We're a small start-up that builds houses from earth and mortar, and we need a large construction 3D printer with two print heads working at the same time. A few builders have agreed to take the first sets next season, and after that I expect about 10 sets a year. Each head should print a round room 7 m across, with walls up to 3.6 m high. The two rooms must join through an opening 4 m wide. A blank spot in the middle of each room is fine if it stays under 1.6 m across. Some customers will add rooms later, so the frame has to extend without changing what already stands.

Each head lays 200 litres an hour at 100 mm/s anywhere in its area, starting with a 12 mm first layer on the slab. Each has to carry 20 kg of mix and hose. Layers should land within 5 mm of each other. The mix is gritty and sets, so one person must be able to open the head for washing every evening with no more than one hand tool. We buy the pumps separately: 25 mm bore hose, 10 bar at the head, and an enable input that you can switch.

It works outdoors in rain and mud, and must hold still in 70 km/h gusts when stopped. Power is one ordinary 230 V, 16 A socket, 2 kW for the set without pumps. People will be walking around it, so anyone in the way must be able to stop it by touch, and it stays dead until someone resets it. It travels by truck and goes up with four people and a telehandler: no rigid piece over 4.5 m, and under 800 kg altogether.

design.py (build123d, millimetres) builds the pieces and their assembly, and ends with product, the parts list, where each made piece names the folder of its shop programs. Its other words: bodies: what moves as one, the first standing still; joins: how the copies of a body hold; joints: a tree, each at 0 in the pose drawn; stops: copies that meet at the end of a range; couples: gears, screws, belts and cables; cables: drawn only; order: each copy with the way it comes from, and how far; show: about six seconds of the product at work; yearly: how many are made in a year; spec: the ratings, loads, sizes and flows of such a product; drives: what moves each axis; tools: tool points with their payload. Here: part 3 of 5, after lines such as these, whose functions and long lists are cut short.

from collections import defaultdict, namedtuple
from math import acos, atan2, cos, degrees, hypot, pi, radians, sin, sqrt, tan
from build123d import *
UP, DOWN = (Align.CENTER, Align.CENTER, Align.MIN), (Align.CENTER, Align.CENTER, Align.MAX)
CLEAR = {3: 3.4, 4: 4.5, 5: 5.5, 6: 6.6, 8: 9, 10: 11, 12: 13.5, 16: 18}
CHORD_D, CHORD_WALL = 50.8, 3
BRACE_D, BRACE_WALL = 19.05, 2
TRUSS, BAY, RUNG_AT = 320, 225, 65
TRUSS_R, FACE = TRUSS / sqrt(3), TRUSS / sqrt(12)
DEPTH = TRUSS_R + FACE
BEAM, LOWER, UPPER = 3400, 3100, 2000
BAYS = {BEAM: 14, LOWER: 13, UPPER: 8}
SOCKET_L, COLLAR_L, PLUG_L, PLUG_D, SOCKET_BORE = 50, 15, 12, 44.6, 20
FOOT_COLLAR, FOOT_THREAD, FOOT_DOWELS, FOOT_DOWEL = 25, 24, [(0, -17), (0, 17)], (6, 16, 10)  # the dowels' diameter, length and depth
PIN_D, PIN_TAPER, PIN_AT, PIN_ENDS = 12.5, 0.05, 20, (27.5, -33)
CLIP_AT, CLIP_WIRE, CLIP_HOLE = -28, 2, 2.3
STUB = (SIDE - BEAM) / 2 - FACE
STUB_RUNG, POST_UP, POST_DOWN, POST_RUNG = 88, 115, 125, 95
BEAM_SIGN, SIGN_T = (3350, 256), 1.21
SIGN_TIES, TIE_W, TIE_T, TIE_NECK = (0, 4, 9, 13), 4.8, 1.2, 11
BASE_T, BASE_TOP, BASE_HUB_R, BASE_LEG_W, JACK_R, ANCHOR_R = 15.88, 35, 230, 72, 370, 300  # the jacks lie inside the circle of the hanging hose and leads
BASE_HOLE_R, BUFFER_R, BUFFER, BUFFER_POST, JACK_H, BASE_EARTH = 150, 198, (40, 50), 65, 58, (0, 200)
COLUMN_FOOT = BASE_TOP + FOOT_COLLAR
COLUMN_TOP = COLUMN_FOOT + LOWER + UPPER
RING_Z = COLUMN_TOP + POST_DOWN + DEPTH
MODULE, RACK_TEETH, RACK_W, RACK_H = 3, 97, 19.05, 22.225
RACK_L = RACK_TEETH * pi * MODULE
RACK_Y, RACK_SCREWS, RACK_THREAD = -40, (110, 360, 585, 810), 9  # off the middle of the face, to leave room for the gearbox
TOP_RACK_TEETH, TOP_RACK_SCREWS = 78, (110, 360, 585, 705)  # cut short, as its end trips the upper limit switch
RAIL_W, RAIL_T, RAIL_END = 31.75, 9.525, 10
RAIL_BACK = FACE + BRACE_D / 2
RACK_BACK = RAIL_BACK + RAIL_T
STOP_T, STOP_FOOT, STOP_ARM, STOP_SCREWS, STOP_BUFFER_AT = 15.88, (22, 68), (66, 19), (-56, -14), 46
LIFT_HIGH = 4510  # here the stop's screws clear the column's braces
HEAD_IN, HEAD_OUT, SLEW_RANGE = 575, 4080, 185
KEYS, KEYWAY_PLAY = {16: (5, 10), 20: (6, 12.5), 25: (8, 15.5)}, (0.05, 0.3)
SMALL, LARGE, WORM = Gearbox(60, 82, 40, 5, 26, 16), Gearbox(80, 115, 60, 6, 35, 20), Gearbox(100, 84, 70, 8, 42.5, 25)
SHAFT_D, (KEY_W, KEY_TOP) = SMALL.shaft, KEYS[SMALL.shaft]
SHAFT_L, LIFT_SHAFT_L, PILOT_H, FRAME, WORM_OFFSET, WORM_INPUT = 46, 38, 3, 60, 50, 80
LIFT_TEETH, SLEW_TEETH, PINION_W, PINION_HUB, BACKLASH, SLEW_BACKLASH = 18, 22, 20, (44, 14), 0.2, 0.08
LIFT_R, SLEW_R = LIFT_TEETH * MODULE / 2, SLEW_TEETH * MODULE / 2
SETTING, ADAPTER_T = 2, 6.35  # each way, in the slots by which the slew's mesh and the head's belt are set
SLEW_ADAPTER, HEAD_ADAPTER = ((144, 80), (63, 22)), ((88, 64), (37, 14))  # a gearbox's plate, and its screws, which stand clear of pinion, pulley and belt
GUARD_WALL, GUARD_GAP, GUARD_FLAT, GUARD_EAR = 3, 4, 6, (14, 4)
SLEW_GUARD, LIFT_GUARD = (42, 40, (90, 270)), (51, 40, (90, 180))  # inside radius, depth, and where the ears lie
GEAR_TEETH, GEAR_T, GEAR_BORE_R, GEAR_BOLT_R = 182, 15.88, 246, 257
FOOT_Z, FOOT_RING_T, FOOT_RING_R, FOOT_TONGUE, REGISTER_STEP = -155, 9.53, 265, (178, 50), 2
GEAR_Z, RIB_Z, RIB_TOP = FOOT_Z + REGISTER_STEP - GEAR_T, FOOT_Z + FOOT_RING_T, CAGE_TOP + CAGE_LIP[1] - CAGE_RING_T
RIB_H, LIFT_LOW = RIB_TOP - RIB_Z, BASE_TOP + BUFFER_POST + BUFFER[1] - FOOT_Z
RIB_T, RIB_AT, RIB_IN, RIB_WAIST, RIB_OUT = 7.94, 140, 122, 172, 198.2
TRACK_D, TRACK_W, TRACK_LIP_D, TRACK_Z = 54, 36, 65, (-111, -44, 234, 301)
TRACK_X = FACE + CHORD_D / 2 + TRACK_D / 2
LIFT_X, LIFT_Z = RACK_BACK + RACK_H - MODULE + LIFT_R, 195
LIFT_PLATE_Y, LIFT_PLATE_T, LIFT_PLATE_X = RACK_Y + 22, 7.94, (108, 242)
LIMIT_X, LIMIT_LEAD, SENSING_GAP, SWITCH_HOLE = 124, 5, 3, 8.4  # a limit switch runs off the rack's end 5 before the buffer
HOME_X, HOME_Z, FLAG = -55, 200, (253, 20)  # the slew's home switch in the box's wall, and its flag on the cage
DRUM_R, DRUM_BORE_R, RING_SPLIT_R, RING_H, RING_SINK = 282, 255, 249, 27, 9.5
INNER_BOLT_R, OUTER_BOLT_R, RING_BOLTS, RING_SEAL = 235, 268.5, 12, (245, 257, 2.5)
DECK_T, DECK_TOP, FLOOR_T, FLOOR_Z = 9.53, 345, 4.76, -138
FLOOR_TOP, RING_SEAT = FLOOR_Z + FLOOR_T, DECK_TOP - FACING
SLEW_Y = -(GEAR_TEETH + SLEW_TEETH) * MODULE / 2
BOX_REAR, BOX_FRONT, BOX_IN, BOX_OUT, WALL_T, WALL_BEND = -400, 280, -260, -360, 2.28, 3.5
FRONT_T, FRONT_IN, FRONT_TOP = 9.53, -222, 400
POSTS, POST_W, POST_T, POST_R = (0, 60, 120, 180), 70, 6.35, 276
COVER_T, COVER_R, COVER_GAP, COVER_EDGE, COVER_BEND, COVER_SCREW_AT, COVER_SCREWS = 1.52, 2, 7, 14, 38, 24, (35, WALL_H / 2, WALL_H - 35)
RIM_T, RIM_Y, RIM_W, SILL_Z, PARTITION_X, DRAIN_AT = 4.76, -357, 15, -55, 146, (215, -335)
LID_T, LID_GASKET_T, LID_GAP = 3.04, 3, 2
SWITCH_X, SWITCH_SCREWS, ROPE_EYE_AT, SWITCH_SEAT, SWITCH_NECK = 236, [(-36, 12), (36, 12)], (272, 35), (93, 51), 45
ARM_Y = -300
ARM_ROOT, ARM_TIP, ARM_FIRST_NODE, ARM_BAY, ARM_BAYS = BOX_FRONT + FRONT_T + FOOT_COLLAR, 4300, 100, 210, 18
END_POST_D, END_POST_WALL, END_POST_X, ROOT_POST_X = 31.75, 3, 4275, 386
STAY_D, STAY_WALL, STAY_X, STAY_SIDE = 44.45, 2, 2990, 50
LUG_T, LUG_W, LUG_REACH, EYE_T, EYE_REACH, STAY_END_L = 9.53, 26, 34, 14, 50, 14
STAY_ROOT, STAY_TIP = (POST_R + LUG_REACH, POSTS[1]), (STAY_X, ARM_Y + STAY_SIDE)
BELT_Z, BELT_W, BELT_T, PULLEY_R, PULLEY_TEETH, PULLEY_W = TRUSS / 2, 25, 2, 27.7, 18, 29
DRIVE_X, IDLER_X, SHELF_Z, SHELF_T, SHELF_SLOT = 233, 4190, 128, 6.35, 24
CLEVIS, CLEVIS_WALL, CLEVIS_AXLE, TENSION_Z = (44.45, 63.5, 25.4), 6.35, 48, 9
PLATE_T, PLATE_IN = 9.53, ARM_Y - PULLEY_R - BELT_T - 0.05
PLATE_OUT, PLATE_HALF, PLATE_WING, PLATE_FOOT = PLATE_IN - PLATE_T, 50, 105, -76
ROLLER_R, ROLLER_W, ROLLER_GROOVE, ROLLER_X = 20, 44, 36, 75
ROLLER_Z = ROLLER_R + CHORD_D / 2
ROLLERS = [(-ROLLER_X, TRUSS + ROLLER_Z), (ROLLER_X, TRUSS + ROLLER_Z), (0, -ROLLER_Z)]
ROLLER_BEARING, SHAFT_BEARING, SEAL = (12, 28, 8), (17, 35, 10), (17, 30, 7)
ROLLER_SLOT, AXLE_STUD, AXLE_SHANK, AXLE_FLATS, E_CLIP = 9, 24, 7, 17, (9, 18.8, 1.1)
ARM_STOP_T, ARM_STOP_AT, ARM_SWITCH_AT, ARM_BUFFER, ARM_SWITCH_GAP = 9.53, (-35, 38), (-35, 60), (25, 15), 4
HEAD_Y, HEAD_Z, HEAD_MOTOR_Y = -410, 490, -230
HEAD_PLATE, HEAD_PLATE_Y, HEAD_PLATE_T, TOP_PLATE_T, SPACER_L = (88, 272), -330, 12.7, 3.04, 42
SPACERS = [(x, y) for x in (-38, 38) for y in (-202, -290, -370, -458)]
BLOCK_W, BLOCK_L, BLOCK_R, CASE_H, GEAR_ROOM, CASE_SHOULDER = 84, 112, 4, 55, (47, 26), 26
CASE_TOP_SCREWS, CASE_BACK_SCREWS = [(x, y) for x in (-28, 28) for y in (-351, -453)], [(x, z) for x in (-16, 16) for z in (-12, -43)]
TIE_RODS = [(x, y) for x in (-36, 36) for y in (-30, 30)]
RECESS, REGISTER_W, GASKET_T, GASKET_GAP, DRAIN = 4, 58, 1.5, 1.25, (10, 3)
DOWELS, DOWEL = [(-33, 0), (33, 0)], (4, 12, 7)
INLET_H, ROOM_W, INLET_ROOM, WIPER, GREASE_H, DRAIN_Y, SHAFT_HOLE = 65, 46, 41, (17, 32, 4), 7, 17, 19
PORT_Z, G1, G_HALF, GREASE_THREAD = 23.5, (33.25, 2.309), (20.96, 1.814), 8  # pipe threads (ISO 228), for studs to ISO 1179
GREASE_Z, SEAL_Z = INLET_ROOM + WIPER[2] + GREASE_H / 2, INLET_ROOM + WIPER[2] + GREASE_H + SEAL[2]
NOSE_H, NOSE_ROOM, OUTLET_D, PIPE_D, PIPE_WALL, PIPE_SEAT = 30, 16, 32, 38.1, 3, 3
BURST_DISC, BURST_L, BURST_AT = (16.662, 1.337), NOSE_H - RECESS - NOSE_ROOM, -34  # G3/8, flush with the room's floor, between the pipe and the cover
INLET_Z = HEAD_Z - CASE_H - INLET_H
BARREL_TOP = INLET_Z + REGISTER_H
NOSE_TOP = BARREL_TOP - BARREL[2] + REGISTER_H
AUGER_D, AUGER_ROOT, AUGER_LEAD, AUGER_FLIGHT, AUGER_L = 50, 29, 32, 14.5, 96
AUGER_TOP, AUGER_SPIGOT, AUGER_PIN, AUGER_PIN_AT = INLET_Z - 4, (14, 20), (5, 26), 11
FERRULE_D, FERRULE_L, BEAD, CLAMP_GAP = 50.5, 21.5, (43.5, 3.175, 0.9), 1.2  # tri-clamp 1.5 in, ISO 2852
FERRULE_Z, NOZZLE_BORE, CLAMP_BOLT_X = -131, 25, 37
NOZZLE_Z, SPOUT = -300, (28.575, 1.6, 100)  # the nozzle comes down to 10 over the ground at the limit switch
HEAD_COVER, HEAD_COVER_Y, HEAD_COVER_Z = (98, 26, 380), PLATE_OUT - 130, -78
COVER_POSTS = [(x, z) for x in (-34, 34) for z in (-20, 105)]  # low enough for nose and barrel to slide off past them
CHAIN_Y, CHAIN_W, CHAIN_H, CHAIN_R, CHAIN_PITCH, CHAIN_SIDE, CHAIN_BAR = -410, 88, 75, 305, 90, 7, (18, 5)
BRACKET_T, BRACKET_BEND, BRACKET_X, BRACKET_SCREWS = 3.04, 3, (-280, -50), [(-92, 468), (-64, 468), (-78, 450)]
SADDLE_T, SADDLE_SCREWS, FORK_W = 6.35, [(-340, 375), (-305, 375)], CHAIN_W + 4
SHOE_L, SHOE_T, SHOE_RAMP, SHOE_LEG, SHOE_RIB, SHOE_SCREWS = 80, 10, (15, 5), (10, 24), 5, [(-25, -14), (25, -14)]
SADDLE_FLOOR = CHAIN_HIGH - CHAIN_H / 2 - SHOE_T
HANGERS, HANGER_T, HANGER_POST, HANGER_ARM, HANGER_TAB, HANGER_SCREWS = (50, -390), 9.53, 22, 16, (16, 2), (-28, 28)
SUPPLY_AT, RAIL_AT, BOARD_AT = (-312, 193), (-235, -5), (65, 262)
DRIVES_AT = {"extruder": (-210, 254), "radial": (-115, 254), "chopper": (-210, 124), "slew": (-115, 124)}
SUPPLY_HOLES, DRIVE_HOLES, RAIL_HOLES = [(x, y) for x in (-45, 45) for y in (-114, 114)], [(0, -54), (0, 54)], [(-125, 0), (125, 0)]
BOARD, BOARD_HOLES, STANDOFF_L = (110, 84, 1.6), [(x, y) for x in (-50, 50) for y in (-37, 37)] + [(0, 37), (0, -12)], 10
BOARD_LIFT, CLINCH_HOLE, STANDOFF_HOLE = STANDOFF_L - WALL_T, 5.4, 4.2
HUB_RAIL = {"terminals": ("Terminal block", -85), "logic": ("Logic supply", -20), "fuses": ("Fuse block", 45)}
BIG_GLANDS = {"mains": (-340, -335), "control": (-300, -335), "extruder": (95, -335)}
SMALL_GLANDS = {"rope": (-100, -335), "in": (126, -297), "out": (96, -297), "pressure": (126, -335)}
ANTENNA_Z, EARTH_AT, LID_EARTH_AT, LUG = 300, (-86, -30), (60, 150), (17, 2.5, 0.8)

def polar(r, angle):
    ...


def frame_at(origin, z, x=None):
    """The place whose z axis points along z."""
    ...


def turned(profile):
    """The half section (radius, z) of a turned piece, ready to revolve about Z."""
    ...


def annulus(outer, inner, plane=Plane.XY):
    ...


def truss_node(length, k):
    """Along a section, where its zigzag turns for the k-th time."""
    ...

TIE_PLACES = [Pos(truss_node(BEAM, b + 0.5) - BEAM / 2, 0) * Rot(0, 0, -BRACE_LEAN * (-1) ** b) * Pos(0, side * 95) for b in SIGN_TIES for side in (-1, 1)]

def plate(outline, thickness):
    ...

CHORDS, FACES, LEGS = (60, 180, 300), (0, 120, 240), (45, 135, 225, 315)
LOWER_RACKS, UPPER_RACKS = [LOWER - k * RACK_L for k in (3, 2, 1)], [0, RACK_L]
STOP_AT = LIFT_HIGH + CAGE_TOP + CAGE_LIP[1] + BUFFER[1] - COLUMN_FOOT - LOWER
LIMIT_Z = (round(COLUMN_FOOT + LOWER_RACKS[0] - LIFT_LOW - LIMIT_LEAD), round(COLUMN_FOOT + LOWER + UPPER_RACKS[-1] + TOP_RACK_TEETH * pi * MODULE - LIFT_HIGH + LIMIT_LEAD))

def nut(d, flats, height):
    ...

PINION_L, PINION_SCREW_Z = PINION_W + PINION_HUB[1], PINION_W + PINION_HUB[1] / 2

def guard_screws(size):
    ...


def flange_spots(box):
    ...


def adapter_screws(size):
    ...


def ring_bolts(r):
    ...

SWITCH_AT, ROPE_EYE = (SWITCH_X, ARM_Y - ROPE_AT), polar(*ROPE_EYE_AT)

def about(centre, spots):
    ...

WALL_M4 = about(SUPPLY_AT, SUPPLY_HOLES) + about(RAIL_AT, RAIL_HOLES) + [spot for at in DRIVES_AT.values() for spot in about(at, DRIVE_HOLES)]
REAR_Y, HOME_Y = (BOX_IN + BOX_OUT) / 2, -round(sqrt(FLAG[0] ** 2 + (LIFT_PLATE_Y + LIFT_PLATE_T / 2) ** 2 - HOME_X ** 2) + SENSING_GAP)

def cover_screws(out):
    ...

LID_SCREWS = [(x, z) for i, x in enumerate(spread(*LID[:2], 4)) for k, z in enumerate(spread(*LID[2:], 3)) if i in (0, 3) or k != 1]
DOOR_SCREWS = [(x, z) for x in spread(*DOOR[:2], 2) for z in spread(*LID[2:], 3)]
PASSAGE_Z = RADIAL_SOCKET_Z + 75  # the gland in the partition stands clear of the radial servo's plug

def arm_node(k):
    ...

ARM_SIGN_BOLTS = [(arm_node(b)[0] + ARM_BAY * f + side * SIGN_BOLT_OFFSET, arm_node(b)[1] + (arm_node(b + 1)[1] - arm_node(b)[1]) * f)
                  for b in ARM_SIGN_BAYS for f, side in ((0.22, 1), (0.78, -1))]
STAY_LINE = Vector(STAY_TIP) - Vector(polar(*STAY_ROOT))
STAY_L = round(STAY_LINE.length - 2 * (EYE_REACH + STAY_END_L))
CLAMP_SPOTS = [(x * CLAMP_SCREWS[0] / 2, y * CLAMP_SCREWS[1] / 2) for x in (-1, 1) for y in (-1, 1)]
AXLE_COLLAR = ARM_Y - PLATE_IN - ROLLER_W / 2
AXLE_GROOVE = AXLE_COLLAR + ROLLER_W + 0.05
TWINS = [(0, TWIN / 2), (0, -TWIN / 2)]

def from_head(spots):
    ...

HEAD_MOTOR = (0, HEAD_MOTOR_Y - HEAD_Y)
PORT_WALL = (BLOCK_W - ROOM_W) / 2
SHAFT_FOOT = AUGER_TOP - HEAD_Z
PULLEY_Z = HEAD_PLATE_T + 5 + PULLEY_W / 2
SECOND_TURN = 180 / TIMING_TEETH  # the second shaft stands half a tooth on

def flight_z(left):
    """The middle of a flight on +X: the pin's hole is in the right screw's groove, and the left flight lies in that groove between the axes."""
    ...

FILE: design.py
def auger(left):
    """Hangs from z = 0, with one square flight."""
    turns = AUGER_L // AUGER_LEAD + 2
    with BuildPart() as one_turn:
        with BuildLine():
            helix = Helix(AUGER_LEAD, AUGER_LEAD, AUGER_ROOT / 2, lefthand=left)
        with BuildSketch(Plane.XZ), Locations((AUGER_ROOT / 2 - 1, 0)):
            Rectangle((AUGER_D - AUGER_ROOT) / 2 + 1, AUGER_FLIGHT, align=(Align.MIN, Align.CENTER))
        sweep(path=helix, is_frenet=True)
    with BuildPart() as screw_:
        with Locations(*[(0, 0, flight_z(left) + (1 - k) * AUGER_LEAD) for k in range(turns)]):
            add(one_turn.part)
        Box(2 * AUGER_D, 2 * AUGER_D, AUGER_L, align=DOWN, mode=Mode.INTERSECT)
        Cylinder(AUGER_ROOT / 2, AUGER_L, align=DOWN)
        Hole(AUGER_SPIGOT[0] / 2, AUGER_SPIGOT[1] + 3)
        with Locations(Plane.YZ * Pos(0, -AUGER_PIN_AT)):
            Cylinder(AUGER_PIN[0] / 2, 2 * AUGER_D, mode=Mode.SUBTRACT)
    return screw_.part


def make_right_screw():
    return auger(False)


def make_left_screw():
    return auger(True)


PIPE_L = NOSE_TOP - NOSE_H + PIPE_SEAT - FERRULE_Z - FERRULE_L
NOZZLE_L = FERRULE_Z - CLAMP_GAP - NOZZLE_Z - SPOUT[2]
FERRULE_RIM = [(FERRULE_D / 2, 0), (FERRULE_D / 2, 2.85), (PIPE_D / 2, 5.1)]
FERRULE = [(PIPE_D / 2 - PIPE_WALL, 0), *FERRULE_RIM, (PIPE_D / 2, FERRULE_L), (PIPE_D / 2 - PIPE_WALL, FERRULE_L)]
NOZZLE = [(PIPE_D / 2 - PIPE_WALL, 0), *FERRULE_RIM, (PIPE_D / 2, 22), (NOZZLE_BORE / 2 + 2, NOZZLE_L), (NOZZLE_BORE / 2, NOZZLE_L), (NOZZLE_BORE / 2, NOZZLE_L - 12)]


def make_down_pipe():
    return plate(annulus(PIPE_D, PIPE_D - 2 * PIPE_WALL), PIPE_L)


def make_spout():
    d, wall, length = SPOUT
    return plate(annulus(d, d - 2 * wall), length)


def clamp_end(profile):
    """A turned piece whose face on z = 0 has the groove for the gasket's bead."""
    circle, ball, depth = BEAD
    with BuildPart() as piece:
        revolve(turned(profile), Axis.Z)
        with Locations((0, 0, depth - ball / 2)):
            Torus(circle / 2, ball / 2, mode=Mode.SUBTRACT)
    return piece.part


def make_ferrule():
    return clamp_end(FERRULE)


def make_nozzle():
    return clamp_end(NOZZLE)


def make_nozzle_gasket():
    with BuildPart() as gasket:
        extrude(annulus(FERRULE_D - 0.5, PIPE_D - 2 * PIPE_WALL), GASKET_T / 2, both=True)
        Torus(BEAD[0] / 2, CLAMP_GAP / 2 + BEAD[2])
    return gasket.part


def make_nozzle_clamp():
    """One half, on +Y: a plain hole in one ear, a tapped one in the other."""
    flank = [(r, CLAMP_GAP / 2 + 2.85 + (FERRULE_D / 2 - r) * 2.25 / 6.2) for r in (21.5, 26.5)]
    upper = [(30, 6), (28, 8), (21.5, 8), *flank]
    with BuildPart() as clamp:
        revolve(turned(upper + [(r, -z) for r, z in upper[::-1]]), Axis.Z, 180)
        with GridLocations(2 * CLAMP_BOLT_X - 2, 0, 2, 1):
            Box(17, 10, 12, align=(Align.CENTER, Align.MIN, Align.CENTER))
        Box(100, 2, 20, mode=Mode.SUBTRACT)
        for x, d in ((CLAMP_BOLT_X, CLEAR[6]), (-CLAMP_BOLT_X, 6)):
            with Locations(Plane.XZ * Pos(x, 0)):
                Cylinder(d / 2, 22, mode=Mode.SUBTRACT)
    return clamp.part


TAIL_BEND, TAIL_THREAD, TAIL_SLEEVE, SENSOR_THREAD, SENSOR_L = (34, 45), 18, 30, PORT_WALL, 62


def make_hose_tail():
    """A 45 degree swivel elbow, G1 to a 25 mm hose; it bears on z = 0 and leans toward +X."""
    with BuildPart() as tail:
        with BuildLine(Plane.XZ) as way_:
            Line((0, -TAIL_THREAD), (0, 12))
            turn = JernArc((0, 12), (0, 1), TAIL_BEND[0], -TAIL_BEND[1])
        with BuildSketch(Plane.XY.offset(-TAIL_THREAD)):
            add(annulus(G1[0], 24))
        sweep(path=way_.wire())
        add(nut(G1[0] - 2, 41, 9))
        extrude(annulus(42, 24, Plane(turn @ 1, z_dir=turn % 1)), TAIL_SLEEVE)
    return tail.part


def make_pressure_sensor():
    with BuildPart() as sensor:
        revolve(turned([(0, -SENSOR_THREAD), (G_HALF[0] / 2, -SENSOR_THREAD), (G_HALF[0] / 2, 0), (12, 0), (12, 48), (7, 50), (7, SENSOR_L), (0, SENSOR_L)]), Axis.Z)
        add(nut(18, 27, 10))
    return sensor.part


def make_burst_disc():
    """A screw plug with the disc at its inner end, and a bore behind it that lets the mortar out."""
    r = BURST_DISC[0] / 2
    with BuildPart() as plug:
        revolve(turned([(0, -BURST_L), (r, -BURST_L), (r, 0), (5, 0), (5, 2 - BURST_L), (0, 2 - BURST_L)]), Axis.Z)
        add(nut(10, 22, 6))
    return plug.part


# ================================================================ where each copy goes, what joins it, and in which order

places, bodies, joins = defaultdict(list), defaultdict(list, frame=[]), []
joints, couples, stops, drives, tools, cables, flows = [], [], [], [], [], [], []
PX, NX, PY, NY, PZ, NZ = (1, 0, 0), (-1, 0, 0), (0, 1, 0), (0, -1, 0), (0, 0, 1), (0, 0, -1)
WORLD, FLIP = Location(), Rot(180, 0, 0)


def put(name, place, body="frame"):
    places[name].append(place)
    bodies[body].append(f"{name}-{len(places[name])}")
    return bodies[body][-1]


def point(place, local=(0, 0, 0)):
    return [round(v, 4) for v in (place * Pos(local)).position]


def way(place, vector):
    return [round(v, 6) for v in (place * Pos(vector)).position - place.position]


def step(copies, place=None, vector=None, travel=60):
    copies = [copies] if isinstance(copies, str) else list(copies)
    return {"put": copies, "from": way(place, vector), "travel": travel} if vector else {"put": copies}


def routed(copies, place, *moves):
    return {**step(copies), "path": [way(place, move) for move in moves]}


def group(name, steps):
    return {"group": name, "steps": steps}


def built(name, steps, place=None, vector=None, travel=60):
    """A group that is built aside, and the step that brings it in."""
    return [group(name, steps), step("@" + name, place, vector, travel)]


def join(how, copy, *others):
    joins.extend([copy, other, how] for other in others)
    return copy


def weld(copy, *others):
    """TIG on aluminium and stainless steel, MIG on steel."""
    return join("weld", copy, *others)


def fit(name, spots, body="frame", travel=40):
    """Like parts that all go in down the Z axis of their places."""
    return step([put(name, s, body) for s in spots], spots[0], PZ, travel)


def on(place, spots, z=0.0):
    return [place * Pos(x, y, z) for x, y in spots]


def hinge(name, parent, place, **more):
    joints.append({"name": name, "type": "hinge", "on": parent, "moves": name, "at": point(place), "axis": way(place, PZ), **more})
    return name


def between(a, b, along):
    """The place of a brace or rung from chord point a to b, on chords that run along that way."""
    a, b, along = Vector(a), Vector(b), Vector(along)
    x = (b - a).normalized()
    z = (along - x * x.dot(along)).normalized()
    return frame_at((a + b) / 2, z if x.dot(along) >= 0 else -z, x)


def couplers(at, z):
    return [at * Rot(0, 0, a) * Pos(TRUSS_R, 0, z) for a in CHORDS]


def pinned(spots, body="frame"):
    """A taper pin and its clip through each coupler; a spot has its origin on the chord and X toward the pin's thick end."""
    steps = []
    for spot in spots:
        at = spot * Rot(0, 90, 0)
        socket = min(range(len(places["Socket"])), key=lambda k: (places["Socket"][k].position - spot.position).length)
        pin = join("press", put("Truss pin", at, body), f"Socket-{socket + 1}")
        clip = join("clamp", put("R-clip", at * Pos(0, 0, CLIP_AT), body), pin)
        steps += [step(pin, at, PZ, 70), step(clip, at, PX, 25)]
    return steps


def bolted_spigots(name, spots, body="frame"):
    steps = []
    for k, spot in enumerate(spots, 1):
        spigot = put("Bolted spigot", spot, body)
        dowels = [join("press", put("Spigot dowel", s, body), spigot) for s in on(spot, FOOT_DOWELS, FOOT_DOWEL[2] - FOOT_DOWEL[1] - FOOT_COLLAR)]
        steps += built(f"{name} spigot {k}", [step(spigot), step(dowels, spot, NZ, 20)], spot, PZ)
    return steps


def laced(at, chords, faces):
    """Three chords and the tubes of their three faces, laid up in the jig."""
    across = lambda angle: (*polar(1, angle), 0)
    return [step(chords[0]), step(faces[0], at, across(210)), step(chords[1], at, across(210)), step(faces[1], at, across(330)),
            *([step(faces[2], at, across(270))] if faces[2] else []), step(chords[2], at, across(300))]


def section(at, kind, length, top):
    """A truss section along Z: its steps, chords, and the tubes of each face. The couplers' seams are dressed flush, for the rollers."""
    chords = [put(kind, spot * Rot(0, 0, 90)) for spot in couplers(at, SOCKET_L)]
    faces = []
    for i in range(3):
        ends = [polar(TRUSS_R, CHORDS[(i + k) % 3]) for k in (0, 1)]
        braces = [put("Brace", at * between((*ends[1 - b % 2], truss_node(length, b)), (*ends[b % 2], truss_node(length, b + 1)), PZ)) for b in range(BAYS[length])]
        rungs = [put("Rung", at * between((*ends[0], z), (*ends[1], z), PZ)) for z in (RUNG_AT, length - RUNG_AT)]
        faces.append([weld(tube, chords[i], chords[(i + 1) % 3]) for tube in braces + rungs])
    below = [weld(put("Socket", s * FLIP), c) for s, c in zip(couplers(at, 0), chords)]
    above = [weld(put(top, s), c) for s, c in zip(couplers(at, length), chords)]
    return [*laced(at, chords, faces), step(below, at, NZ), step(above, at, PZ)], chords, faces


def corner(at):
    """A corner with its origin at the level of the upper chords."""
    foot = -DEPTH - POST_DOWN
    posts = [put("Corner post", at * Pos(*polar(TRUSS_R, a), foot + SOCKET_L)) for a in CHORDS]
    sides = [at * Rot(0, 0, a + 60) * Pos(FACE, 0, 0) for a in CHORDS]
    levels = (("Corner tie", 0), ("Corner tie", -DEPTH), ("Rung", POST_RUNG), ("Rung", foot + RUNG_AT))
    faces = [[weld(put(name, side * Pos(0, 0, z) * Rot(0, 0, 90)), posts[i], posts[(i + 1) % 3]) for name, z in levels] for i, side in enumerate(sides)]
    sockets = [weld(put("Socket", s * FLIP), p) for s, p in zip(couplers(at, foot), posts)]
    steps = [*laced(at, posts, [faces[0], faces[1], []]), *(step(tube, at, (PZ, NZ)[k % 2], 160) for k, tube in enumerate(faces[2])), step(sockets, at, NZ),
             step([weld(put("Spigot", s), p) for s, p in zip(couplers(at, POST_UP + COLLAR_L), posts)], at, PZ)]
    spots = [(-TRUSS / 2, 0), (TRUSS / 2, 0), (0, -DEPTH)]
    for i, side in enumerate(sides):
        stubs = [weld(put("Upper stub", side * Pos(0, *spots[k]) * Rot(180 * k, 0, 0)), posts[(i + k) % 3]) for k in (0, 1)]
        stubs.append(weld(put("Lower stub", side * Pos(0, *spots[2]) * Rot(90, 0, 0)), faces[i][1]))
        rungs = [weld(put("Rung", side * between((STUB_RUNG, *spots[k]), (STUB_RUNG, *spots[(k + 1) % 3]), PX)), stubs[k], stubs[(k + 1) % 3]) for k in range(3)]
        spigots = [weld(put("Spigot", side * frame_at((STUB, y, z), PX, (0, y, z + FACE))), s) for (y, z), s in zip(spots, stubs)]
        steps += [step(tubes, side, PX) for tubes in (stubs, rungs, spigots)]
    return steps


def column(name, at, working):
    """Base and two sections; a working column has its rack on the +X face."""
    under = at * Pos(0, 0, BASE_TOP - BASE_T)
    jacks = [polar(JACK_R, a) for a in LEGS]
    base = [step(put("Base plate", under)), step([put("Jack", s) for s in on(at, jacks)], at, NZ, 80), fit("Jack nut", on(at, jacks, BASE_TOP)),
            *bolted_spigots(name, couplers(at, COLUMN_FOOT)), fit("Cap screw M12x35", [s * FLIP for s in couplers(under, 0)])]
    found = {"racks": []}
    if working:
        posts = [polar(BUFFER_R, a) for a in FACES]
        base += [fit("Buffer post", on(at, posts, BASE_TOP)), fit("Lift buffer", on(at, posts, BASE_TOP + BUFFER_POST))]
        found["buffer"] = base[-1]["put"][0]
        earth = at * Pos(*BASE_EARTH, BASE_TOP) * Rot(0, 0, 90)
        base += [fit("Earth lug", [earth]), fit("Cap screw M4x8", [earth * Pos(0, 0, LUG[2])])]
        # the truss's own earth lead, on its way to the site's rod
        cable(4, EARTH, *(("frame", point(earth, spot)) for spot in ((LUG[0], 0, LUG[1]), (100, 0, LUG[1]), (150, 0, 2 - BASE_TOP), (400, 0, 2 - BASE_TOP))))
    steps = built(name + " base", base, at, PZ)
    for part, z, length, racks in (("Lower", COLUMN_FOOT, LOWER, LOWER_RACKS), ("Upper", COLUMN_FOOT + LOWER, UPPER, UPPER_RACKS)):
        foot = at * Pos(0, 0, z)
        made, found["chords"], faces = section(foot, part + " chord", length, "Spigot")
        if working:
            back = foot * Pos(RAIL_BACK, RACK_Y, 0) * Rot(0, 0, -90)
            made.append(step(weld(put(part + " rail", back), *faces[2]), at, PX))
            for start in racks:
                kind, screws = ("Top rack", TOP_RACK_SCREWS) if start == UPPER_RACKS[-1] else ("Rack", RACK_SCREWS)
                found["racks"].append(put(kind, back * Pos(0, RAIL_T, start)))
                made += [step(found["racks"][-1], at, PX), fit("Cap screw M6x16", [back * frame_at((0, 0, start + s), NY) for s in screws])]
        steps += [*built(f"{name} {part.lower()} section", made, at, PZ), *pinned(couplers(foot, PIN_AT))]
    return steps, found


def beam(at, signed):
    steps, _, faces = section(at, "Beam chord", BEAM, "Socket")
    if signed:
        face = at * Rot(0, 0, CHORDS[0] + 60) * frame_at((RAIL_BACK, 0, BEAM / 2), PX, PZ)
        sign = put("Beam sign", face)
        ties = [join("tie", put("Cable tie", face * spot), sign, faces[0][SIGN_TIES[k // 2]]) for k, spot in enumerate(TIE_PLACES)]
        steps += [step(sign, face, PZ), {"put": ties, "in_place": "tied"}]
    return steps


def ring():
    """Two halves of three corners and three beams each, pushed together along X."""
    halves, open_ends = [], []
    for half in ((5, 0, 1), (2, 3, 4)):
        steps = []
        for k in half:
            made = corner(CORNERS[k] * Pos(0, 0, RING_Z))
            steps += [*built(f"corner {k + 1}", made, BEAMS[k - 1], PZ), *pinned(open_ends.pop())] if steps else built(f"corner {k + 1}", made)
            steps += [*built(f"beam {k + 1}", beam(BEAMS[k], k in SIGNED_BEAMS), BEAMS[k], PZ), *pinned(couplers(BEAMS[k], PIN_AT))]
            open_ends.append(couplers(BEAMS[k], BEAM - PIN_AT))
        halves.append(steps)
    whole = [*built("first half", halves[0]), *built("second half", halves[1], WORLD, NX), *(s for end in open_ends for s in pinned(end))]
    return [*built("ring", whole, WORLD, PZ, 200), *(s for foot in CORNERS[::2] for s in pinned(couplers(foot, COLUMN_TOP + PIN_AT)))]


def geared_servo(axis, box, face, body, shaft_body, turn=0.0):
    """A servo with its planetary gearbox, on that output face; the copies of motor, gearbox and shaft."""
    return [put(axis + " motor", face * Pos(0, 0, -box.length), body), put(axis + " gearbox", face, body), put(axis + " shaft", face * Rot(0, 0, turn), shaft_body)]


def on_adapter(name, box, face, servo_, body):
    """The steps that screw that plate onto a gearbox."""
    return [step(servo_), fit(name, [face], body, 50), fit(f"Cap screw M{box.screw}x16", on(face, flange_spots(box), ADAPTER_T), body)]


def pinion_on(name, box, at, body):
    return put(name, at, body), fit("Set screw M6x10", [at * frame_at((KEYS[box.shaft][1] + 10, 0, PINION_SCREW_Z), PX)], body, 14)


def switch_in(at, out, thickness, body, *away):
    """An inductive switch between two nuts, in a plate whose front is z = 0; its face stands that far out. away: how it and the rear nut get there."""
    switch, front, rear = put("Proximity switch", at * Pos(0, 0, out) * FLIP, body), put("Switch nut", at, body), put("Switch nut", at * Pos(0, 0, -thickness) * FLIP, body)
    return [group(switch.lower(), [step(switch), step(front, at, PZ, 20)]), routed("@" + switch.lower(), at, (0, 0, 44 - out), *away[:-1]), routed(rear, at, (0, 0, out + thickness - 44), *away[-1:])]


def pulley_on(at, body):
    return put("Belt pulley", at, body), fit("Set screw M5x10", [at * frame_at((KEY_TOP + 10, 0, 0), PX)], body, 24)


def lift_cage(unit, at, height, column_parts):
    """The cage with its rollers and drive; at is on the column's axis, square to the column."""
    cage, lift = unit + " cage", unit + " lift"
    foot, top, shell = put("Foot ring", at * Pos(0, 0, FOOT_Z), cage), put("Cage ring", at * Pos(0, 0, RIB_TOP), cage), put("Cage shell", at, cage)
    upright_at = lambda y: frame_at((0, y, 0), NY, PX)
    ribs = [weld(put("Cage rib", at * Rot(0, 0, a) * upright_at(y), cage), foot, top, shell) for a in FACES for y in (RIB_AT, RIB_T - RIB_AT)]
    mount = weld(put("Lift plate", at * upright_at(LIFT_PLATE_Y + LIFT_PLATE_T), cage), foot, top, shell)
    gear = put("Slew gear", at * Pos(0, 0, GEAR_Z), cage)
    steps = [step(foot), step(weld(shell, foot, top), at, PZ), step(ribs, at, PZ, 500), routed(mount, at, (-20, 0, 0), (0, 0, 500)), step(top, at, PZ),
             step(gear, at, NZ), fit("Cap screw M6x25", [s * FLIP for s in on(at, ring_bolts(GEAR_BOLT_R), GEAR_Z)], cage)]

    for i, (a, side, z) in enumerate((a, side, z) for a in FACES for side in (-1, 1) for z in TRACK_Z):
        seat = at * Rot(0, 0, a) * frame_at((TRACK_X, side * RIB_AT, z), (0, side, 0), PX)
        roll = hinge(f"{unit} track roller {i + 1}", cage, seat)
        tyre = put("Track tyre", seat, roll)
        steps += [step([put("Track stud", seat, cage), tyre], seat, PZ, 140), fit("Lock nut M12", [seat * Pos(0, 0, -RIB_T) * FLIP], cage, 18)]
        couples.append({"follows": roll, "drive": lift, "between": [tyre, column_parts["chords"][CHORDS.index((a + side * 60) % 360)]], "friction": True})

    output = at * frame_at((LIFT_X, LIFT_PLATE_Y + LIFT_PLATE_T, LIFT_Z), NY, PX)
    above_gap = (height + LIFT_Z - COLUMN_FOOT - LOWER) % (pi * MODULE)
    wheel = at * frame_at((LIFT_X, RACK_Y - PINION_W / 2, LIFT_Z), PY, NX) * Rot(0, 0, 180 - degrees(above_gap / LIFT_R))
    spin = hinge(lift + " pinion", cage, wheel)
    servo_ = [put("Lift motor", output * frame_at((WORM_OFFSET, -WORM_INPUT, -WORM.length / 2), PY, PX), cage), put("Lift gearbox", output, cage),
              put("Lift shaft", wheel * Pos(0, 0, PINION_W / 2 + LIFT_PLATE_Y - RACK_Y + LIFT_PLATE_T) * FLIP, spin)]
    for z in LIMIT_Z:
        steps += switch_in(at * frame_at((LIMIT_X, LIFT_PLATE_Y, z), NY, PX), LIFT_PLATE_Y - RACK_Y - RACK_W / 2 - SENSING_GAP, LIFT_PLATE_T, cage, (-100, 0, 0), (-100, 0, 0))
    steps += [routed(servo_, at, (0, LIFT_SHAFT_L + 0.5, 0), (220, 0, 0)), fit("Cap screw M8x20", on(output, flange_spots(WORM), LIFT_PLATE_T), cage, 25)]

    gear_wheel, set_screw_ = pinion_on("Lift pinion", WORM, wheel, spin)
    guard = at * frame_at((LIFT_X, LIFT_PLATE_Y, LIFT_Z), NY, NX)
    seat = at * Pos(RACK_BACK, RACK_Y, COLUMN_FOOT + LOWER + STOP_AT - height)
    stop, bumper = put("Lift stop", seat * frame_at((0, STOP_T / 2, 0), NY, PX)), put("Lift buffer", seat * Pos(STOP_BUFFER_AT, 0, 0) * FLIP)
    on_column = [routed(gear_wheel, at, (0, -36, 0), (220, 0, 0)), set_screw_,
                 routed(put("Lift guard", guard, cage), at, (0, -34, 0), (220, 0, 0)), fit("Cap screw M4x10", on(guard, guard_screws(LIFT_GUARD), GUARD_EAR[1]), cage),
                 *built(unit + " lift stop", [step(stop), step(bumper, at, NZ)], at, PZ), fit("Cap screw M8x20", [seat * frame_at((-RAIL_T, 0, z), NX) for z in STOP_SCREWS])]
    # Walls end at 4500 of lift; above 4600 the head would meet the ring's free corners, so the upper stop stands below that.
    travel = [LIFT_LOW - height, LIFT_HIGH - height]
    joints.insert(0, {"name": lift, "type": "slide", "on": "frame", "moves": cage, "at": point(at), "axis": PZ, "range": travel})
    stops.extend([{"joint": lift, "at": travel[0], "between": [foot, column_parts["buffer"]]}, {"joint": lift, "at": travel[1], "between": [top, bumper]}])
    rack = column_parts["racks"][len(LOWER_RACKS) + int((height + LIFT_Z - COLUMN_FOOT - LOWER) // RACK_L)]
    couples.append({"follows": spin, "drive": lift, "ratio": -degrees(1 / LIFT_R), "between": [gear_wheel, rack]})
    # The servo gives 1.9 N m to a worm gearbox of 80:1, which is rated 72 N m and locks itself; the pinion has a pitch radius of 27.
    # From rest the worm passes only a third, so that the servo's threefold peak gives 5600 N; the drive limits it to what the upper stop bears.
    drives.append({"joint": lift, "by": [servo_[0], servo_[2]], "rated": 2650, "peak": 4000, "speed": 30, "brake": True})
    return steps, on_column, gear


def inner_wall(at):
    """The face that carries the electrics: X along the arm, Y up."""
    return at * frame_at((0, BOX_IN - WALL_T, 0), NY, PX)


def clinched(name, spots, sheet, body, side=NZ):
    return step([join("press", put(name, s, body), sheet) for s in spots], spots[0], side, 15)


def earthed(face, body):
    return [fit("Earth lug", [face], body, 12), fit("Lock nut M4", [face * Pos(0, 0, LUG[2])], body, 12)]

def drum_weldment(at, body):
    floor, deck = put("Bottom deck", at * Pos(0, 0, FLOOR_Z), body), put("Top deck", at * Pos(0, 0, DECK_TOP - DECK_T), body)
    wall, back = weld(put("Box wall", at * Pos(0, 0, FLOOR_TOP), body), floor, deck), inner_wall(at) * Pos(0, 0, -WALL_T)
    pressed = [step(wall), clinched("Clinch nut", [s * FLIP for s in on(back, WALL_M4)], wall, body, PZ),
               clinched("Standoff", on(back, about(BOARD_AT, BOARD_HOLES)), wall, body), clinched("Earth stud", on(back, [EARTH_AT]), wall, body)]
    posts = [weld(put("Drum post", at * Rot(0, 0, a) * frame_at((POST_R - POST_T, 0, FLOOR_TOP), PX, PY), body), floor, deck) for a in POSTS]
    front = weld(put("Front plate", at * frame_at((BOX_FRONT, 0, 0), PX, PY), body), floor, deck, wall)
    partition = weld(put("Partition", at * frame_at((PARTITION_X, 0, 0), PX, PY), body), floor, deck, wall)
    rim = weld(put("Box rim", at * frame_at((0, RIM_Y + RIM_T, 0), NY, PX), body), floor, deck, wall, front, partition)
    shelf = weld(put("Motor shelf", at * Pos(0, 0, SHELF_Z), body), wall, front)
    ear = weld(put("Hub lug", at * Rot(0, 0, POSTS[1]) * Pos(POST_R, 0, -LUG_T / 2), body), posts[1])
    hangers = [weld(put("Trough hanger", at * frame_at((x - HANGER_T / 2, 0, 0), PX, PY), body), floor) for x in HANGERS]
    return [step(floor), *built(body + " wall", pressed, at, PZ), step(posts, at, PZ), step(front, at, PX), step(shelf, at, NY), step(deck, at, PZ), step(partition, at, NY, 100), step(rim, at, NY),
            step(ear, at, (*polar(1, POSTS[1]), 0)), step(hangers, at, NZ)]


def supply_and_rail(wall, supply, rail_at, modules, body):
    """A 48 V supply at that place, and a rail with its modules, on a wall at z = 0."""
    rail_ = put("DIN rail", wall * Pos(*rail_at), body)
    return [fit("Power supply", [wall * supply], body, 110), fit("Cap screw M4x8", on(wall * supply, SUPPLY_HOLES, 2), body),
            step(rail_, wall, PZ, 110), fit("Cap screw M4x6", on(wall, about(rail_at, RAIL_HOLES), 1), body),
            step([join("clamp", put(name, wall * Pos(rail_at[0] + x, rail_at[1]), body), rail_) for name, x in modules.values()], wall, PZ, 110)]


def electrics(at, body):
    wall = inner_wall(at)
    floor, rear = at * Pos(0, 0, FLOOR_Z) * FLIP, at * frame_at((BOX_REAR, REAR_Y, ANTENNA_Z), NX, PZ)
    home = switch_in(at * frame_at((HOME_X, BOX_IN, HOME_Z), PY), HOME_Y - BOX_IN, WALL_T, body, (0, 0, -100))
    return [*earthed(wall * Pos(*EARTH_AT) * Rot(0, 0, 90), body), *home, fit("Antenna", [rear], body), fit("Antenna nut", [rear * Pos(0, 0, -WALL_T) * FLIP], body, 12),
            *supply_and_rail(wall, Pos(*SUPPLY_AT), RAIL_AT, HUB_RAIL, body),
            step([put("Brake chopper" if name == "chopper" else "Servo drive", wall * Pos(*spot), body) for name, spot in DRIVES_AT.items()], wall, PZ, 110),
            fit("Cap screw M4x8", on(wall, [s for d in DRIVES_AT.values() for s in about(d, DRIVE_HOLES)], 2), body),
            fit("Motion board", on(wall, [BOARD_AT], BOARD_LIFT), body, 100), fit("Cap screw M3x6", on(wall, about(BOARD_AT, BOARD_HOLES), BOARD_LIFT + BOARD[2]), body),
            fit("Gland M16", on(floor, [(x, -y) for x, y in BIG_GLANDS.values()]), body), fit("Gland M12", on(floor, [(x, -y) for x, y in SMALL_GLANDS.values()]), body)]


def box_covers(at, body):
    rim = at * frame_at((0, RIM_Y, 0), NY, PX)
    lid = put("Box lid", rim * Pos(0, 0, LID_GAP), body)
    inward = lambda z: rim * Pos(*LID_EARTH_AT, z) * Rot(0, 180, 0)
    with_earth = [step(lid), clinched("Earth stud", [inward(LID_GAP + LID_T)], lid, body), *earthed(inward(LID_GAP), body)]
    return [fit("Lid gasket", [rim * Pos(0, 0, (LID_GAP - LID_GASKET_T) / 2)], body), fit("Lid spacer", on(rim, LID_SCREWS), body), *built(body + " lid", with_earth, rim, PZ),
            fit("Button screw M4x10", on(rim, LID_SCREWS, LID_GAP + LID_T), body), fit("Belt door", [rim], body), fit("Button screw M4x6", on(rim, DOOR_SCREWS, COVER_T), body)]


def hub(unit, square, at, heading, cage_steps, gear):
    """The drum on its cage. It gives the steps in the works, those on site, and the radial drive's pulley."""
    drum, slew = unit + " arm", unit + " slew"
    joints.insert(1, {"name": slew, "type": "hinge", "on": unit + " cage", "moves": drum, "at": point(at), "axis": PZ, "range": [-SLEW_RANGE, SLEW_RANGE]})
    steps = drum_weldment(at, drum)
    roots = [at * frame_at((ARM_ROOT, ARM_Y, z), PX, PY) for z in (0, TRUSS)]
    steps += [*bolted_spigots(drum, roots, drum), routed([put("Cap screw M12x30", s * Pos(0, 0, -FOOT_COLLAR - FRONT_T) * FLIP, drum) for s in roots], at, (-50, 0, 0), (0, 0, -20), (0, -140, 0))]

    slew_face = at * Pos(0, SLEW_Y, FLOOR_TOP + ADAPTER_T) * FLIP
    tooth = 360 / SLEW_TEETH
    turn = -(90 + tooth / 2 + (heading - 90) * GEAR_TEETH / SLEW_TEETH) % tooth + 5 * tooth
    spin = hinge(slew + " pinion", drum, at * Pos(0, SLEW_Y, 0))
    slew_servo = geared_servo("Slew", LARGE, slew_face, drum, spin, turn)
    steps += [group(slew + " drive", on_adapter("Slew adapter", LARGE, slew_face, slew_servo, drum)), routed(f"@{slew} drive", at, (0, 0, SILL_Z - FLOOR_TOP + SHAFT_L), (0, -140, 0)),
              fit("Cap screw M6x12", on(slew_face, adapter_screws(SLEW_ADAPTER), ADAPTER_T + FLOOR_T), drum)]

    passage = at * frame_at((PARTITION_X, ARM_Y, PASSAGE_Z), NX)
    steps += [routed(put("Gland M16", passage, drum), at, (-30, 0, 0), (0, -140, 0)), routed(put("Gland nut", passage * Pos(0, 0, -WALL_T) * FLIP, drum), at, (35, 0, 0), (0, -140, 0))]
    belt_face = at * Pos(DRIVE_X, ARM_Y, SHELF_Z)
    reel = hinge(unit + " radial pulley", drum, belt_face)
    radial_servo = geared_servo("Radial", SMALL, belt_face, drum, reel, 280)
    pulley, pulley_screw = pulley_on(at * Pos(DRIVE_X, ARM_Y, BELT_Z) * Rot(0, 0, 280), reel)
    out_by_door = [(-12, 0, 0), (0, -140, 0)]
    steps += [routed(radial_servo, at, (0, 0, -PILOT_H - 2), (-3, 0, 0), (0, -140, 0)), routed([put("Cap screw M5x16", s, drum) for s in on(belt_face, flange_spots(SMALL), SHELF_T)], at, (0, 0, 60), *out_by_door),
              routed(pulley, at, (0, 0, 32), *out_by_door), pulley_screw, *electrics(at, drum)]

    saddle = at * frame_at((BOX_FRONT - SADDLE_T, 0, 0), PX, PY)
    shoe = saddle * Pos(CHAIN_Y, SADDLE_FLOOR, SADDLE_T)
    switch, seat = at * Pos(*SWITCH_AT, FLOOR_TOP), at * Pos(0, 0, RING_SEAT)
    outer = put("Slewing ring outer", seat, drum)
    steps += [step([outer, put("Slewing ring inner", square * Pos(0, 0, RING_SEAT), unit + " cage")], at, PZ), step(join("press", put("Slewing ring seal", seat, drum), outer), at, PZ),
              fit("Cap screw M8x35", on(seat, ring_bolts(OUTER_BOLT_R), RING_H), drum),
              step(put("Chain saddle", saddle, drum), at, PZ), fit("Cap screw M6x16", [s * FLIP for s in on(saddle, SADDLE_SCREWS)], drum),
              step(put("Saddle shoe", shoe, drum), at, PZ, 130), fit("Cap screw M4x16", on(shoe, SHOE_SCREWS, SHOE_LEG[0]), drum)]
    guard = at * frame_at((0, SLEW_Y, FLOOR_Z), NZ, PY)
    gear_wheel, pinion_screw = pinion_on("Slew pinion", LARGE, at * Pos(0, SLEW_Y, GEAR_Z + (GEAR_T - PINION_W) / 2) * Rot(0, 0, -turn), spin)
    works = [*built(unit + " cage", cage_steps), *built(unit + " drum", steps, at, PZ, 560),
             fit("Cap screw M8x25", on(square, ring_bolts(INNER_BOLT_R), RING_SEAT + RING_H - RING_SINK), unit + " cage"), step(gear_wheel, at, NZ), pinion_screw,
             fit("Slew guard", [guard], drum, 60), fit("Cap screw M4x8", on(guard, guard_screws(SLEW_GUARD), GUARD_EAR[1]), drum)]
    couples.append({"follows": spin, "drive": slew, "ratio": GEAR_TEETH / SLEW_TEETH, "between": [gear_wheel, gear]})
    # The servo gives 0.64 N m to a gearbox of 160:1, which bears 120 N m and 190 at its peak; the last stage is 182:22, and the drive limits torque and speed.
    # The brake's 1 N m holds 1300 N m, which is a gust of 22 m/s. It stops the loaded arm in 70 mm at the tip from full speed, and in 4 from the head's 200 mm/s.
    drives.append({"joint": slew, "by": [slew_servo[0], slew_servo[2]], "rated": 640, "peak": 900, "speed": 12, "brake": True})

    closing = []
    for a in POSTS[:-1]:
        cover = at * Rot(0, 0, a + 30) * Pos(0, 0, FLOOR_TOP + COVER_GAP)
        heads = [cover * s for s in cover_screws(POST_R + COVER_T)]
        closing += [step(put("Drum cover", cover, drum), cover, PX, 20), fit("Button screw M5x8", heads[:3], drum, 12), fit("Button screw M5x8", heads[3:], drum, 12)]
    closing += [fit("Rope switch", [switch], drum), fit("Cap screw M4x10", on(switch, SWITCH_SCREWS, 5), drum, 12), fit("Rope eye", [at * Pos(*ROPE_EYE, FLOOR_TOP) * Rot(0, 0, 90)], drum, 12)]
    return works, closing, (reel, pulley, radial_servo)


def ladder(unit, at):
    """The arm with its signs, stops and idler: its steps, and the copies that others meet."""
    body, plane = unit + " arm", at * Pos(0, ARM_Y, 0)
    chords = [put("Arm chord", plane * frame_at((ARM_ROOT + SOCKET_L, 0, z), PX, PZ), body) for z in (0, TRUSS)]
    node = lambda k: (arm_node(k)[0], 0, arm_node(k)[1])
    braces = [weld(put("Arm brace", plane * between(node(k), node(k + 1), PX), body), *chords) for k in range(ARM_BAYS)]
    posts = [weld(put(name, plane * between((x, 0, 0), (x, 0, TRUSS), PX), body), *chords) for name, x in (("Root post", ROOT_POST_X), ("End post", END_POST_X))]
    mouths = [plane * frame_at((ARM_ROOT, 0, z), NX, PY) for z in (0, TRUSS)]
    sockets = [weld(put("Socket", s, body), c) for s, c in zip(mouths, chords)]
    reach = PLATE_HALF + ARM_BUFFER[1]
    stop_xs = (HEAD_IN - reach - ARM_STOP_T, HEAD_OUT + reach)
    steps = [step(chords[0]), step([*braces, *posts], at, PZ), step(chords[1], at, PZ), step(sockets, at, NX),
             step(weld(put("Tip bar", plane * frame_at((ARM_TIP, 0, 0), PX, PY), body), chords[0]), at, PX),
             step(weld(put("Arm lug", plane * Pos(STAY_X, CHORD_D / 2, -LUG_T / 2) * Rot(0, 0, 90), body), chords[0]), at, PY),
             step([weld(put("Arm stop", plane * frame_at((x, 0, 0), PX, PY), body), chords[0]) for x in stop_xs], at, (0, -1, 1))]
    steps.append(step(join("press", put("Tube plug", plane * frame_at((ARM_TIP, 0, TRUSS), PX), body), chords[1]), at, PX))
    buffers = []
    for x, facing in ((stop_xs[0] + ARM_STOP_T, 1), (stop_xs[1], -1)):
        face = lambda spot: plane * frame_at((x, *spot), (facing, 0, 0))
        steps += [fit("Arm buffer", [face(ARM_STOP_AT)], body, 12)]
        buffers += steps[-1]["put"]
        steps += switch_in(face(ARM_SWITCH_AT), ARM_BUFFER[1] - ARM_SWITCH_GAP, ARM_STOP_T, body)
    signs = [plane * frame_at((0, y, 0), NY, PX) for y in (-BRACE_D / 2, BRACE_D / 2 + SIGN_T)]
    steps += [step(put("Arm sign", signs[0], body), at, NY), step([put("Sign spacer", s, body) for s in on(signs[0], ARM_SIGN_BOLTS, -BRACE_D)], at, PY), step(put("Arm sign", signs[1], body), at, PY),
              fit("Button screw M4x30", on(signs[0], ARM_SIGN_BOLTS, SIGN_T), body), fit("Lock nut M4", [s * FLIP for s in on(signs[1], ARM_SIGN_BOLTS)], body)]

    axle = plane * Pos(IDLER_X, 0, BELT_Z)
    wheel = put("Idler wheel", axle, hinge(unit + " idler", body, axle))
    idler = [step(put("Idler clevis", axle * Pos(CLEVIS_AXLE, 0, 0) * Rot(0, 0, 180), body)), step([put("Idler hub", axle, body), wheel], at, NX),
             fit("Cap screw M10x60", [axle * Pos(0, 0, CLEVIS[0] / 2)], body, 65), fit("Lock nut M10", [axle * Pos(0, 0, -CLEVIS[0] / 2) * FLIP], body)]
    pull = [plane * frame_at((END_POST_X + END_POST_D / 2, 0, BELT_Z + side * TENSION_Z), PX) for side in (-1, 1)]
    steps += [*built(unit + " idler", idler, at, PY), step([put("Nut M6", s * Pos(0, 0, -END_POST_D) * FLIP, body) for s in pull], at, PY), fit("Tension screw", pull, body, 65)]
    return steps, chords, mouths, buffers, wheel


def stay(unit, at):
    body, level = unit + " arm", LUG_T / 2 + EYE_T / 2
    line = at * frame_at(Vector(*polar(*STAY_ROOT), level) + STAY_LINE / 2, STAY_LINE, PZ)
    tube = put("Stay", line * Pos(0, 0, -STAY_L / 2), body)
    steps = [step(tube)]
    for end in (line, line * FLIP):
        face = end * Pos(0, 0, STAY_L / 2 + STAY_END_L)
        steps += [step(weld(put("Stay end", face, body), tube), end, PZ), fit("Nut M12", [face], body),
                  step(put("Eye bolt", end * frame_at((0, 0, STAY_LINE.length / 2), PX, NZ), body), end, PZ)]
    eyes = [polar(*STAY_ROOT), STAY_TIP]
    return [*built(unit + " stay", steps, at, PZ, 30), fit("Cap screw M12x40", on(at, eyes, level + EYE_T / 2), body, 42), fit("Lock nut M12", [s * FLIP for s in on(at, eyes, -LUG_T / 2)], body, 20)]


def extruder(unit, at, body):
    """at is between the screws, on top of the gear case. It gives the steps before and after the case goes on the carriage."""
    shafts = [at * Pos(*TWINS[0]), at * Pos(*TWINS[1]) * Rot(0, 0, SECOND_TURN)]
    names = [hinge(unit + " extruder", body, shafts[0]), hinge(unit + " second screw", body, shafts[1])]
    gears = [put(kind, s, name) for kind, s, name in zip(("Drive shaft", "Timing shaft"), shafts, names)]
    case, head = put("Gear case", at, body), put("Head plate", at, body)
    under, barrel_top = at * Pos(0, 0, INLET_Z - HEAD_Z), at * Pos(0, 0, BARREL_TOP - HEAD_Z)
    inlet = put("Inlet block", under * FLIP, body)

    def bearings(z, seat, side):
        return [step([join("press", put("Shaft bearing outer", s * Pos(0, 0, z), body), seat), put("Shaft bearing inner", s * Pos(0, 0, z), name)], at, side) for s, name in zip(shafts, names)]

    def seals(name, place, seat, travel=60):
        return step([join("press", put(name, s, body), seat) for s in on(place, TWINS)], at, NZ, travel)

    # A sleeve through each seal's empty seat backs the bearing's inner ring while the shaft is pressed in; the seals then go on over the shafts' ends.
    first = [step(case), *bearings(-GEAR_ROOM[1] - SHAFT_BEARING[2], case, PZ), step(gears[0], at, PZ, 150), step(gears[1], at, PZ, 150), seals("Shaft seal", at * Pos(0, 0, -CASE_H), case, 110)]
    first += [step([join("press", put("Dowel", s, body), case) for s in on(at, DOWELS, z)], at, side) for z, side in ((-DOWEL[2], PZ), (DOWEL[2] - DOWEL[1] - CASE_H, NZ))]
    rest = [*built(unit + " head plate", [step(head), *bearings(0, head, NZ)], at, PZ), fit("Cap screw M6x25", on(at, from_head(CASE_TOP_SCREWS), HEAD_PLATE_T), body)]
    for name, gear in zip(names, gears):
        joins.extend([copy, gear, "press"] for copy in bodies[name] if copy.startswith("Shaft bearing"))

    face = at * Pos(*HEAD_MOTOR)
    reel, gearbox = hinge(unit + " extruder pulley", body, face), face * Pos(0, 0, -ADAPTER_T) * Rot(0, 0, 180)
    servo_ = geared_servo("Extruder", SMALL, gearbox, body, reel, 180)
    (small, small_screw), (big, big_screw) = pulley_on(face * Pos(0, 0, PULLEY_Z), reel), pulley_on(shafts[0] * Pos(0, 0, PULLEY_Z), names[0])
    loop = put("Head belt", shafts[0] * Pos(0, 0, PULLEY_Z) * Rot(0, 0, 90), body)
    posts = from_head(SPACERS)
    rest += [*built(unit + " extruder drive", on_adapter("Head adapter", SMALL, gearbox, servo_, body), at, NZ), fit("Cap screw M5x20", on(face, adapter_screws(HEAD_ADAPTER), HEAD_PLATE_T), body),
             fit("Key", [shafts[0] * frame_at((KEY_TOP - KEY_W, 0, PULLEY_Z), PX, PZ)], names[0]), step([small, big], at, PZ), small_screw, big_screw, {"put": [loop], "in_place": "wound"},
             fit("Head spacer", on(at, posts, HEAD_PLATE_T), body), fit("Top plate", [at * Pos(0, 0, HEAD_PLATE_T + SPACER_L)], body),
             fit("Button screw M5x10", on(at, posts, HEAD_PLATE_T + SPACER_L + TOP_PLATE_T), body)]
    couples.extend([{"follows": reel, "drive": names[0], "between": [small, big], "belt": loop}, {"follows": names[1], "drive": names[0], "ratio": -1, "between": gears[::-1]}])
    # The servo gives 1.27 N m at 3000 rpm to a gearbox of 16:1. The drive limits the peak to what the belt bears.
    drives.append({"joint": names[0], "by": [servo_[0], servo_[2]], "rated": 18, "peak": 28, "speed": 1120})

    port = lambda side, y=0, z=PORT_Z: under * frame_at((side * BLOCK_W / 2, y, z), (side, 0, 0), PZ)
    fitted = [step(inlet), seals("Pressure seal", under * Pos(0, 0, SEAL_Z - SEAL[2]), inlet), seals("Wiper", under * Pos(0, 0, INLET_ROOM + WIPER[2]), inlet),
              fit("Grease nipple", [port(1, y, GREASE_Z) for _, y in TWINS], body), fit("Hose tail", [port(-1)], body, 24), fit("Pressure sensor", [port(1)], body)]
    hung = [s * Pos(0, 0, SHAFT_FOOT) for s in shafts]
    augers = [put(kind, s, name) for kind, s, name in zip(("Right screw", "Left screw"), hung, names)]
    rest += [*built(unit + " inlet", fitted, at, NZ, 100), step(augers, at, NZ)]
    for s, name, gear in zip(hung, names, gears):
        pin = s * frame_at((-AUGER_PIN[1] / 2, 0, -AUGER_PIN_AT), PX)
        rest.append(step(join("press", put("Screw pin", pin, name), gear), pin, PZ, 45))
    nose_top = at * Pos(0, 0, NOSE_TOP - HEAD_Z)
    nose = put("Nose", nose_top, body)
    mouth = at * Pos(0, 0, FERRULE_Z - HEAD_Z)
    pipe = weld(put("Down pipe", mouth * Pos(0, 0, FERRULE_L), body), nose)
    ferrule, nozzle = weld(put("Ferrule", mouth, body), pipe), put("Nozzle", mouth * Pos(0, 0, -CLAMP_GAP) * FLIP, body)
    spout = weld(put("Spout", at * Pos(0, 0, NOZZLE_Z - HEAD_Z), body), nozzle)
    squeezed, halves = (GASKET_T - GASKET_GAP) / 2, [mouth * Pos(0, 0, -CLAMP_GAP / 2) * Rot(0, 0, a) for a in (90, 270)]
    # For washing, four hexagon nuts free nose and barrel; the screws stay on their shafts, and the hose on the inlet.
    rest += [step(put("Barrel gasket", barrel_top * Pos(0, 0, -squeezed), body), at, NZ, 110), step(put("Barrel", barrel_top, body), at, NZ, 110),
             step(put("Barrel gasket", nose_top * Pos(0, 0, -RECESS - squeezed), body), at, NZ),
             *built(unit + " outlet", [step(nose), step(pipe, at, NZ), step(ferrule, at, NZ), fit("Burst disc", [nose_top * Pos(0, BURST_AT, -NOSE_H) * FLIP], body, 24)], at, NZ),
             step([put("Tie rod", s, body) for s in on(at, TIE_RODS, 14 - CASE_H)], at, NZ, 240), fit("Tie nut", [s * FLIP for s in on(nose_top, TIE_RODS, -NOSE_H)], body),
             step(put("Nozzle gasket", halves[0], body), at, NZ), *built(unit + " nozzle", [step(nozzle), step(spout, at, NZ)], at, NZ),
             *(step(join("clamp", put("Nozzle clamp", half, body), ferrule, nozzle), half, PY, 40) for half in halves),
             *(fit("Cap screw M6x20", [half * frame_at((CLAMP_BOLT_X, 10, 0), PY)], body, 24) for half in halves)]
    # The mortar's way to the screws, and from them; the screws carry it across in closed chambers.
    flows.extend([{"of": "mortar", "bar": 10, "in": point(port(-1), (0, 0, 10)), "out": point(under, (0, 0, PORT_Z)), "bore": 20},
                  {"of": "mortar", "bar": 10, "in": point(nose_top, (0, 0, -RECESS - NOSE_ROOM + 2)), "out": point(at, (0, 0, NOZZLE_Z - HEAD_Z + 2)), "bore": 20}])
    tools.append({"on": spout, "at": point(at, (0, 0, NOZZLE_Z - HEAD_Z)), "payload_kg": 20})
    return first, rest


def carriage(unit, at, chords):
    """at is on the nozzle's x. It gives the steps in the works, those on the arm, the plate and the belt clamp."""
    body = unit + " carriage"
    inner = at * frame_at((0, PLATE_IN, 0), NY, PX)
    plate_ = put("Carriage plate", inner, body)
    rollers = []
    for k, spot in enumerate(ROLLERS):
        seat = inner * Pos(*spot) * FLIP
        name = hinge(f"{unit} roller {k + 1}", body, seat)
        roller, axle = put("Roller", seat * Pos(0, 0, AXLE_COLLAR), name), put("Roller axle", seat, body)
        steps = [step(roller)]
        for z, side in ((0, NZ), (ROLLER_W - ROLLER_BEARING[2], PZ)):
            ring_at = seat * Pos(0, 0, AXLE_COLLAR + z)
            steps.append(step([join("press", put("Roller bearing outer", ring_at, name), roller), put("Roller bearing inner", ring_at, body)], seat, side))
        steps += [step(axle, seat, NZ), step(join("snap", put("E-clip", seat * Pos(0, 0, AXLE_GROOVE), body), axle), seat, NX, 20)]
        arrive = routed("@" + name, at, (0, 0, -ROLLER_SLOT), (0, 60, 0)) if spot[1] < 0 else step("@" + name, at, PY)
        rollers.append([group(name, steps), arrive, fit("Lock nut M10", [inner * Pos(*spot, PLATE_T)], body, 16)])
        if spot[1] < 0:
            rollers[-1].append(fit("Set screw M5x25", [inner * frame_at((0, -ROLLER_Z - 5 - 25, PLATE_T / 2), NY)], body))
        couples.append({"follows": name, "drive": unit + " radial", "between": [roller, chords[spot[1] > 0]], "friction": True})
    first, rest = extruder(unit, at * Pos(0, HEAD_Y, HEAD_Z), body)
    bracket = put("Chain bracket", at * frame_at((BRACKET_X[0], 0, 0), PX, PY), body)
    works = [step(plate_), *rollers[0], *rollers[1], *built(unit + " gear case", first, at, NY), fit("Cap screw M6x20", [s * FLIP for s in on(inner, about((0, HEAD_Z), CASE_BACK_SCREWS))], body),
             *rest, step(bracket, at, NX, 240), fit("Cap screw M6x12", on(inner, BRACKET_SCREWS, PLATE_T + BRACKET_T), body, 14)]
    clamp = put("Belt clamp", inner * Pos(0, BELT_Z), body)
    clamping = [routed(clamp, at, (0, 4, 0), (0, 0, 55), (130, 0, 0), (0, -200, 0)), fit("Cap screw M5x22", on(inner, about((0, BELT_Z), CLAMP_SPOTS), PLATE_T), body, 24),
                fit("Cover spacer", on(inner, COVER_POSTS, PLATE_T), body), step(put("Head cover", at * Pos(0, HEAD_COVER_Y, HEAD_COVER_Z), body), at, NY),
                fit("Cover screw", on(inner, COVER_POSTS, PLATE_IN - HEAD_COVER_Y + COVER_T), body)]
    return works, rollers[2], clamping, plate_, clamp
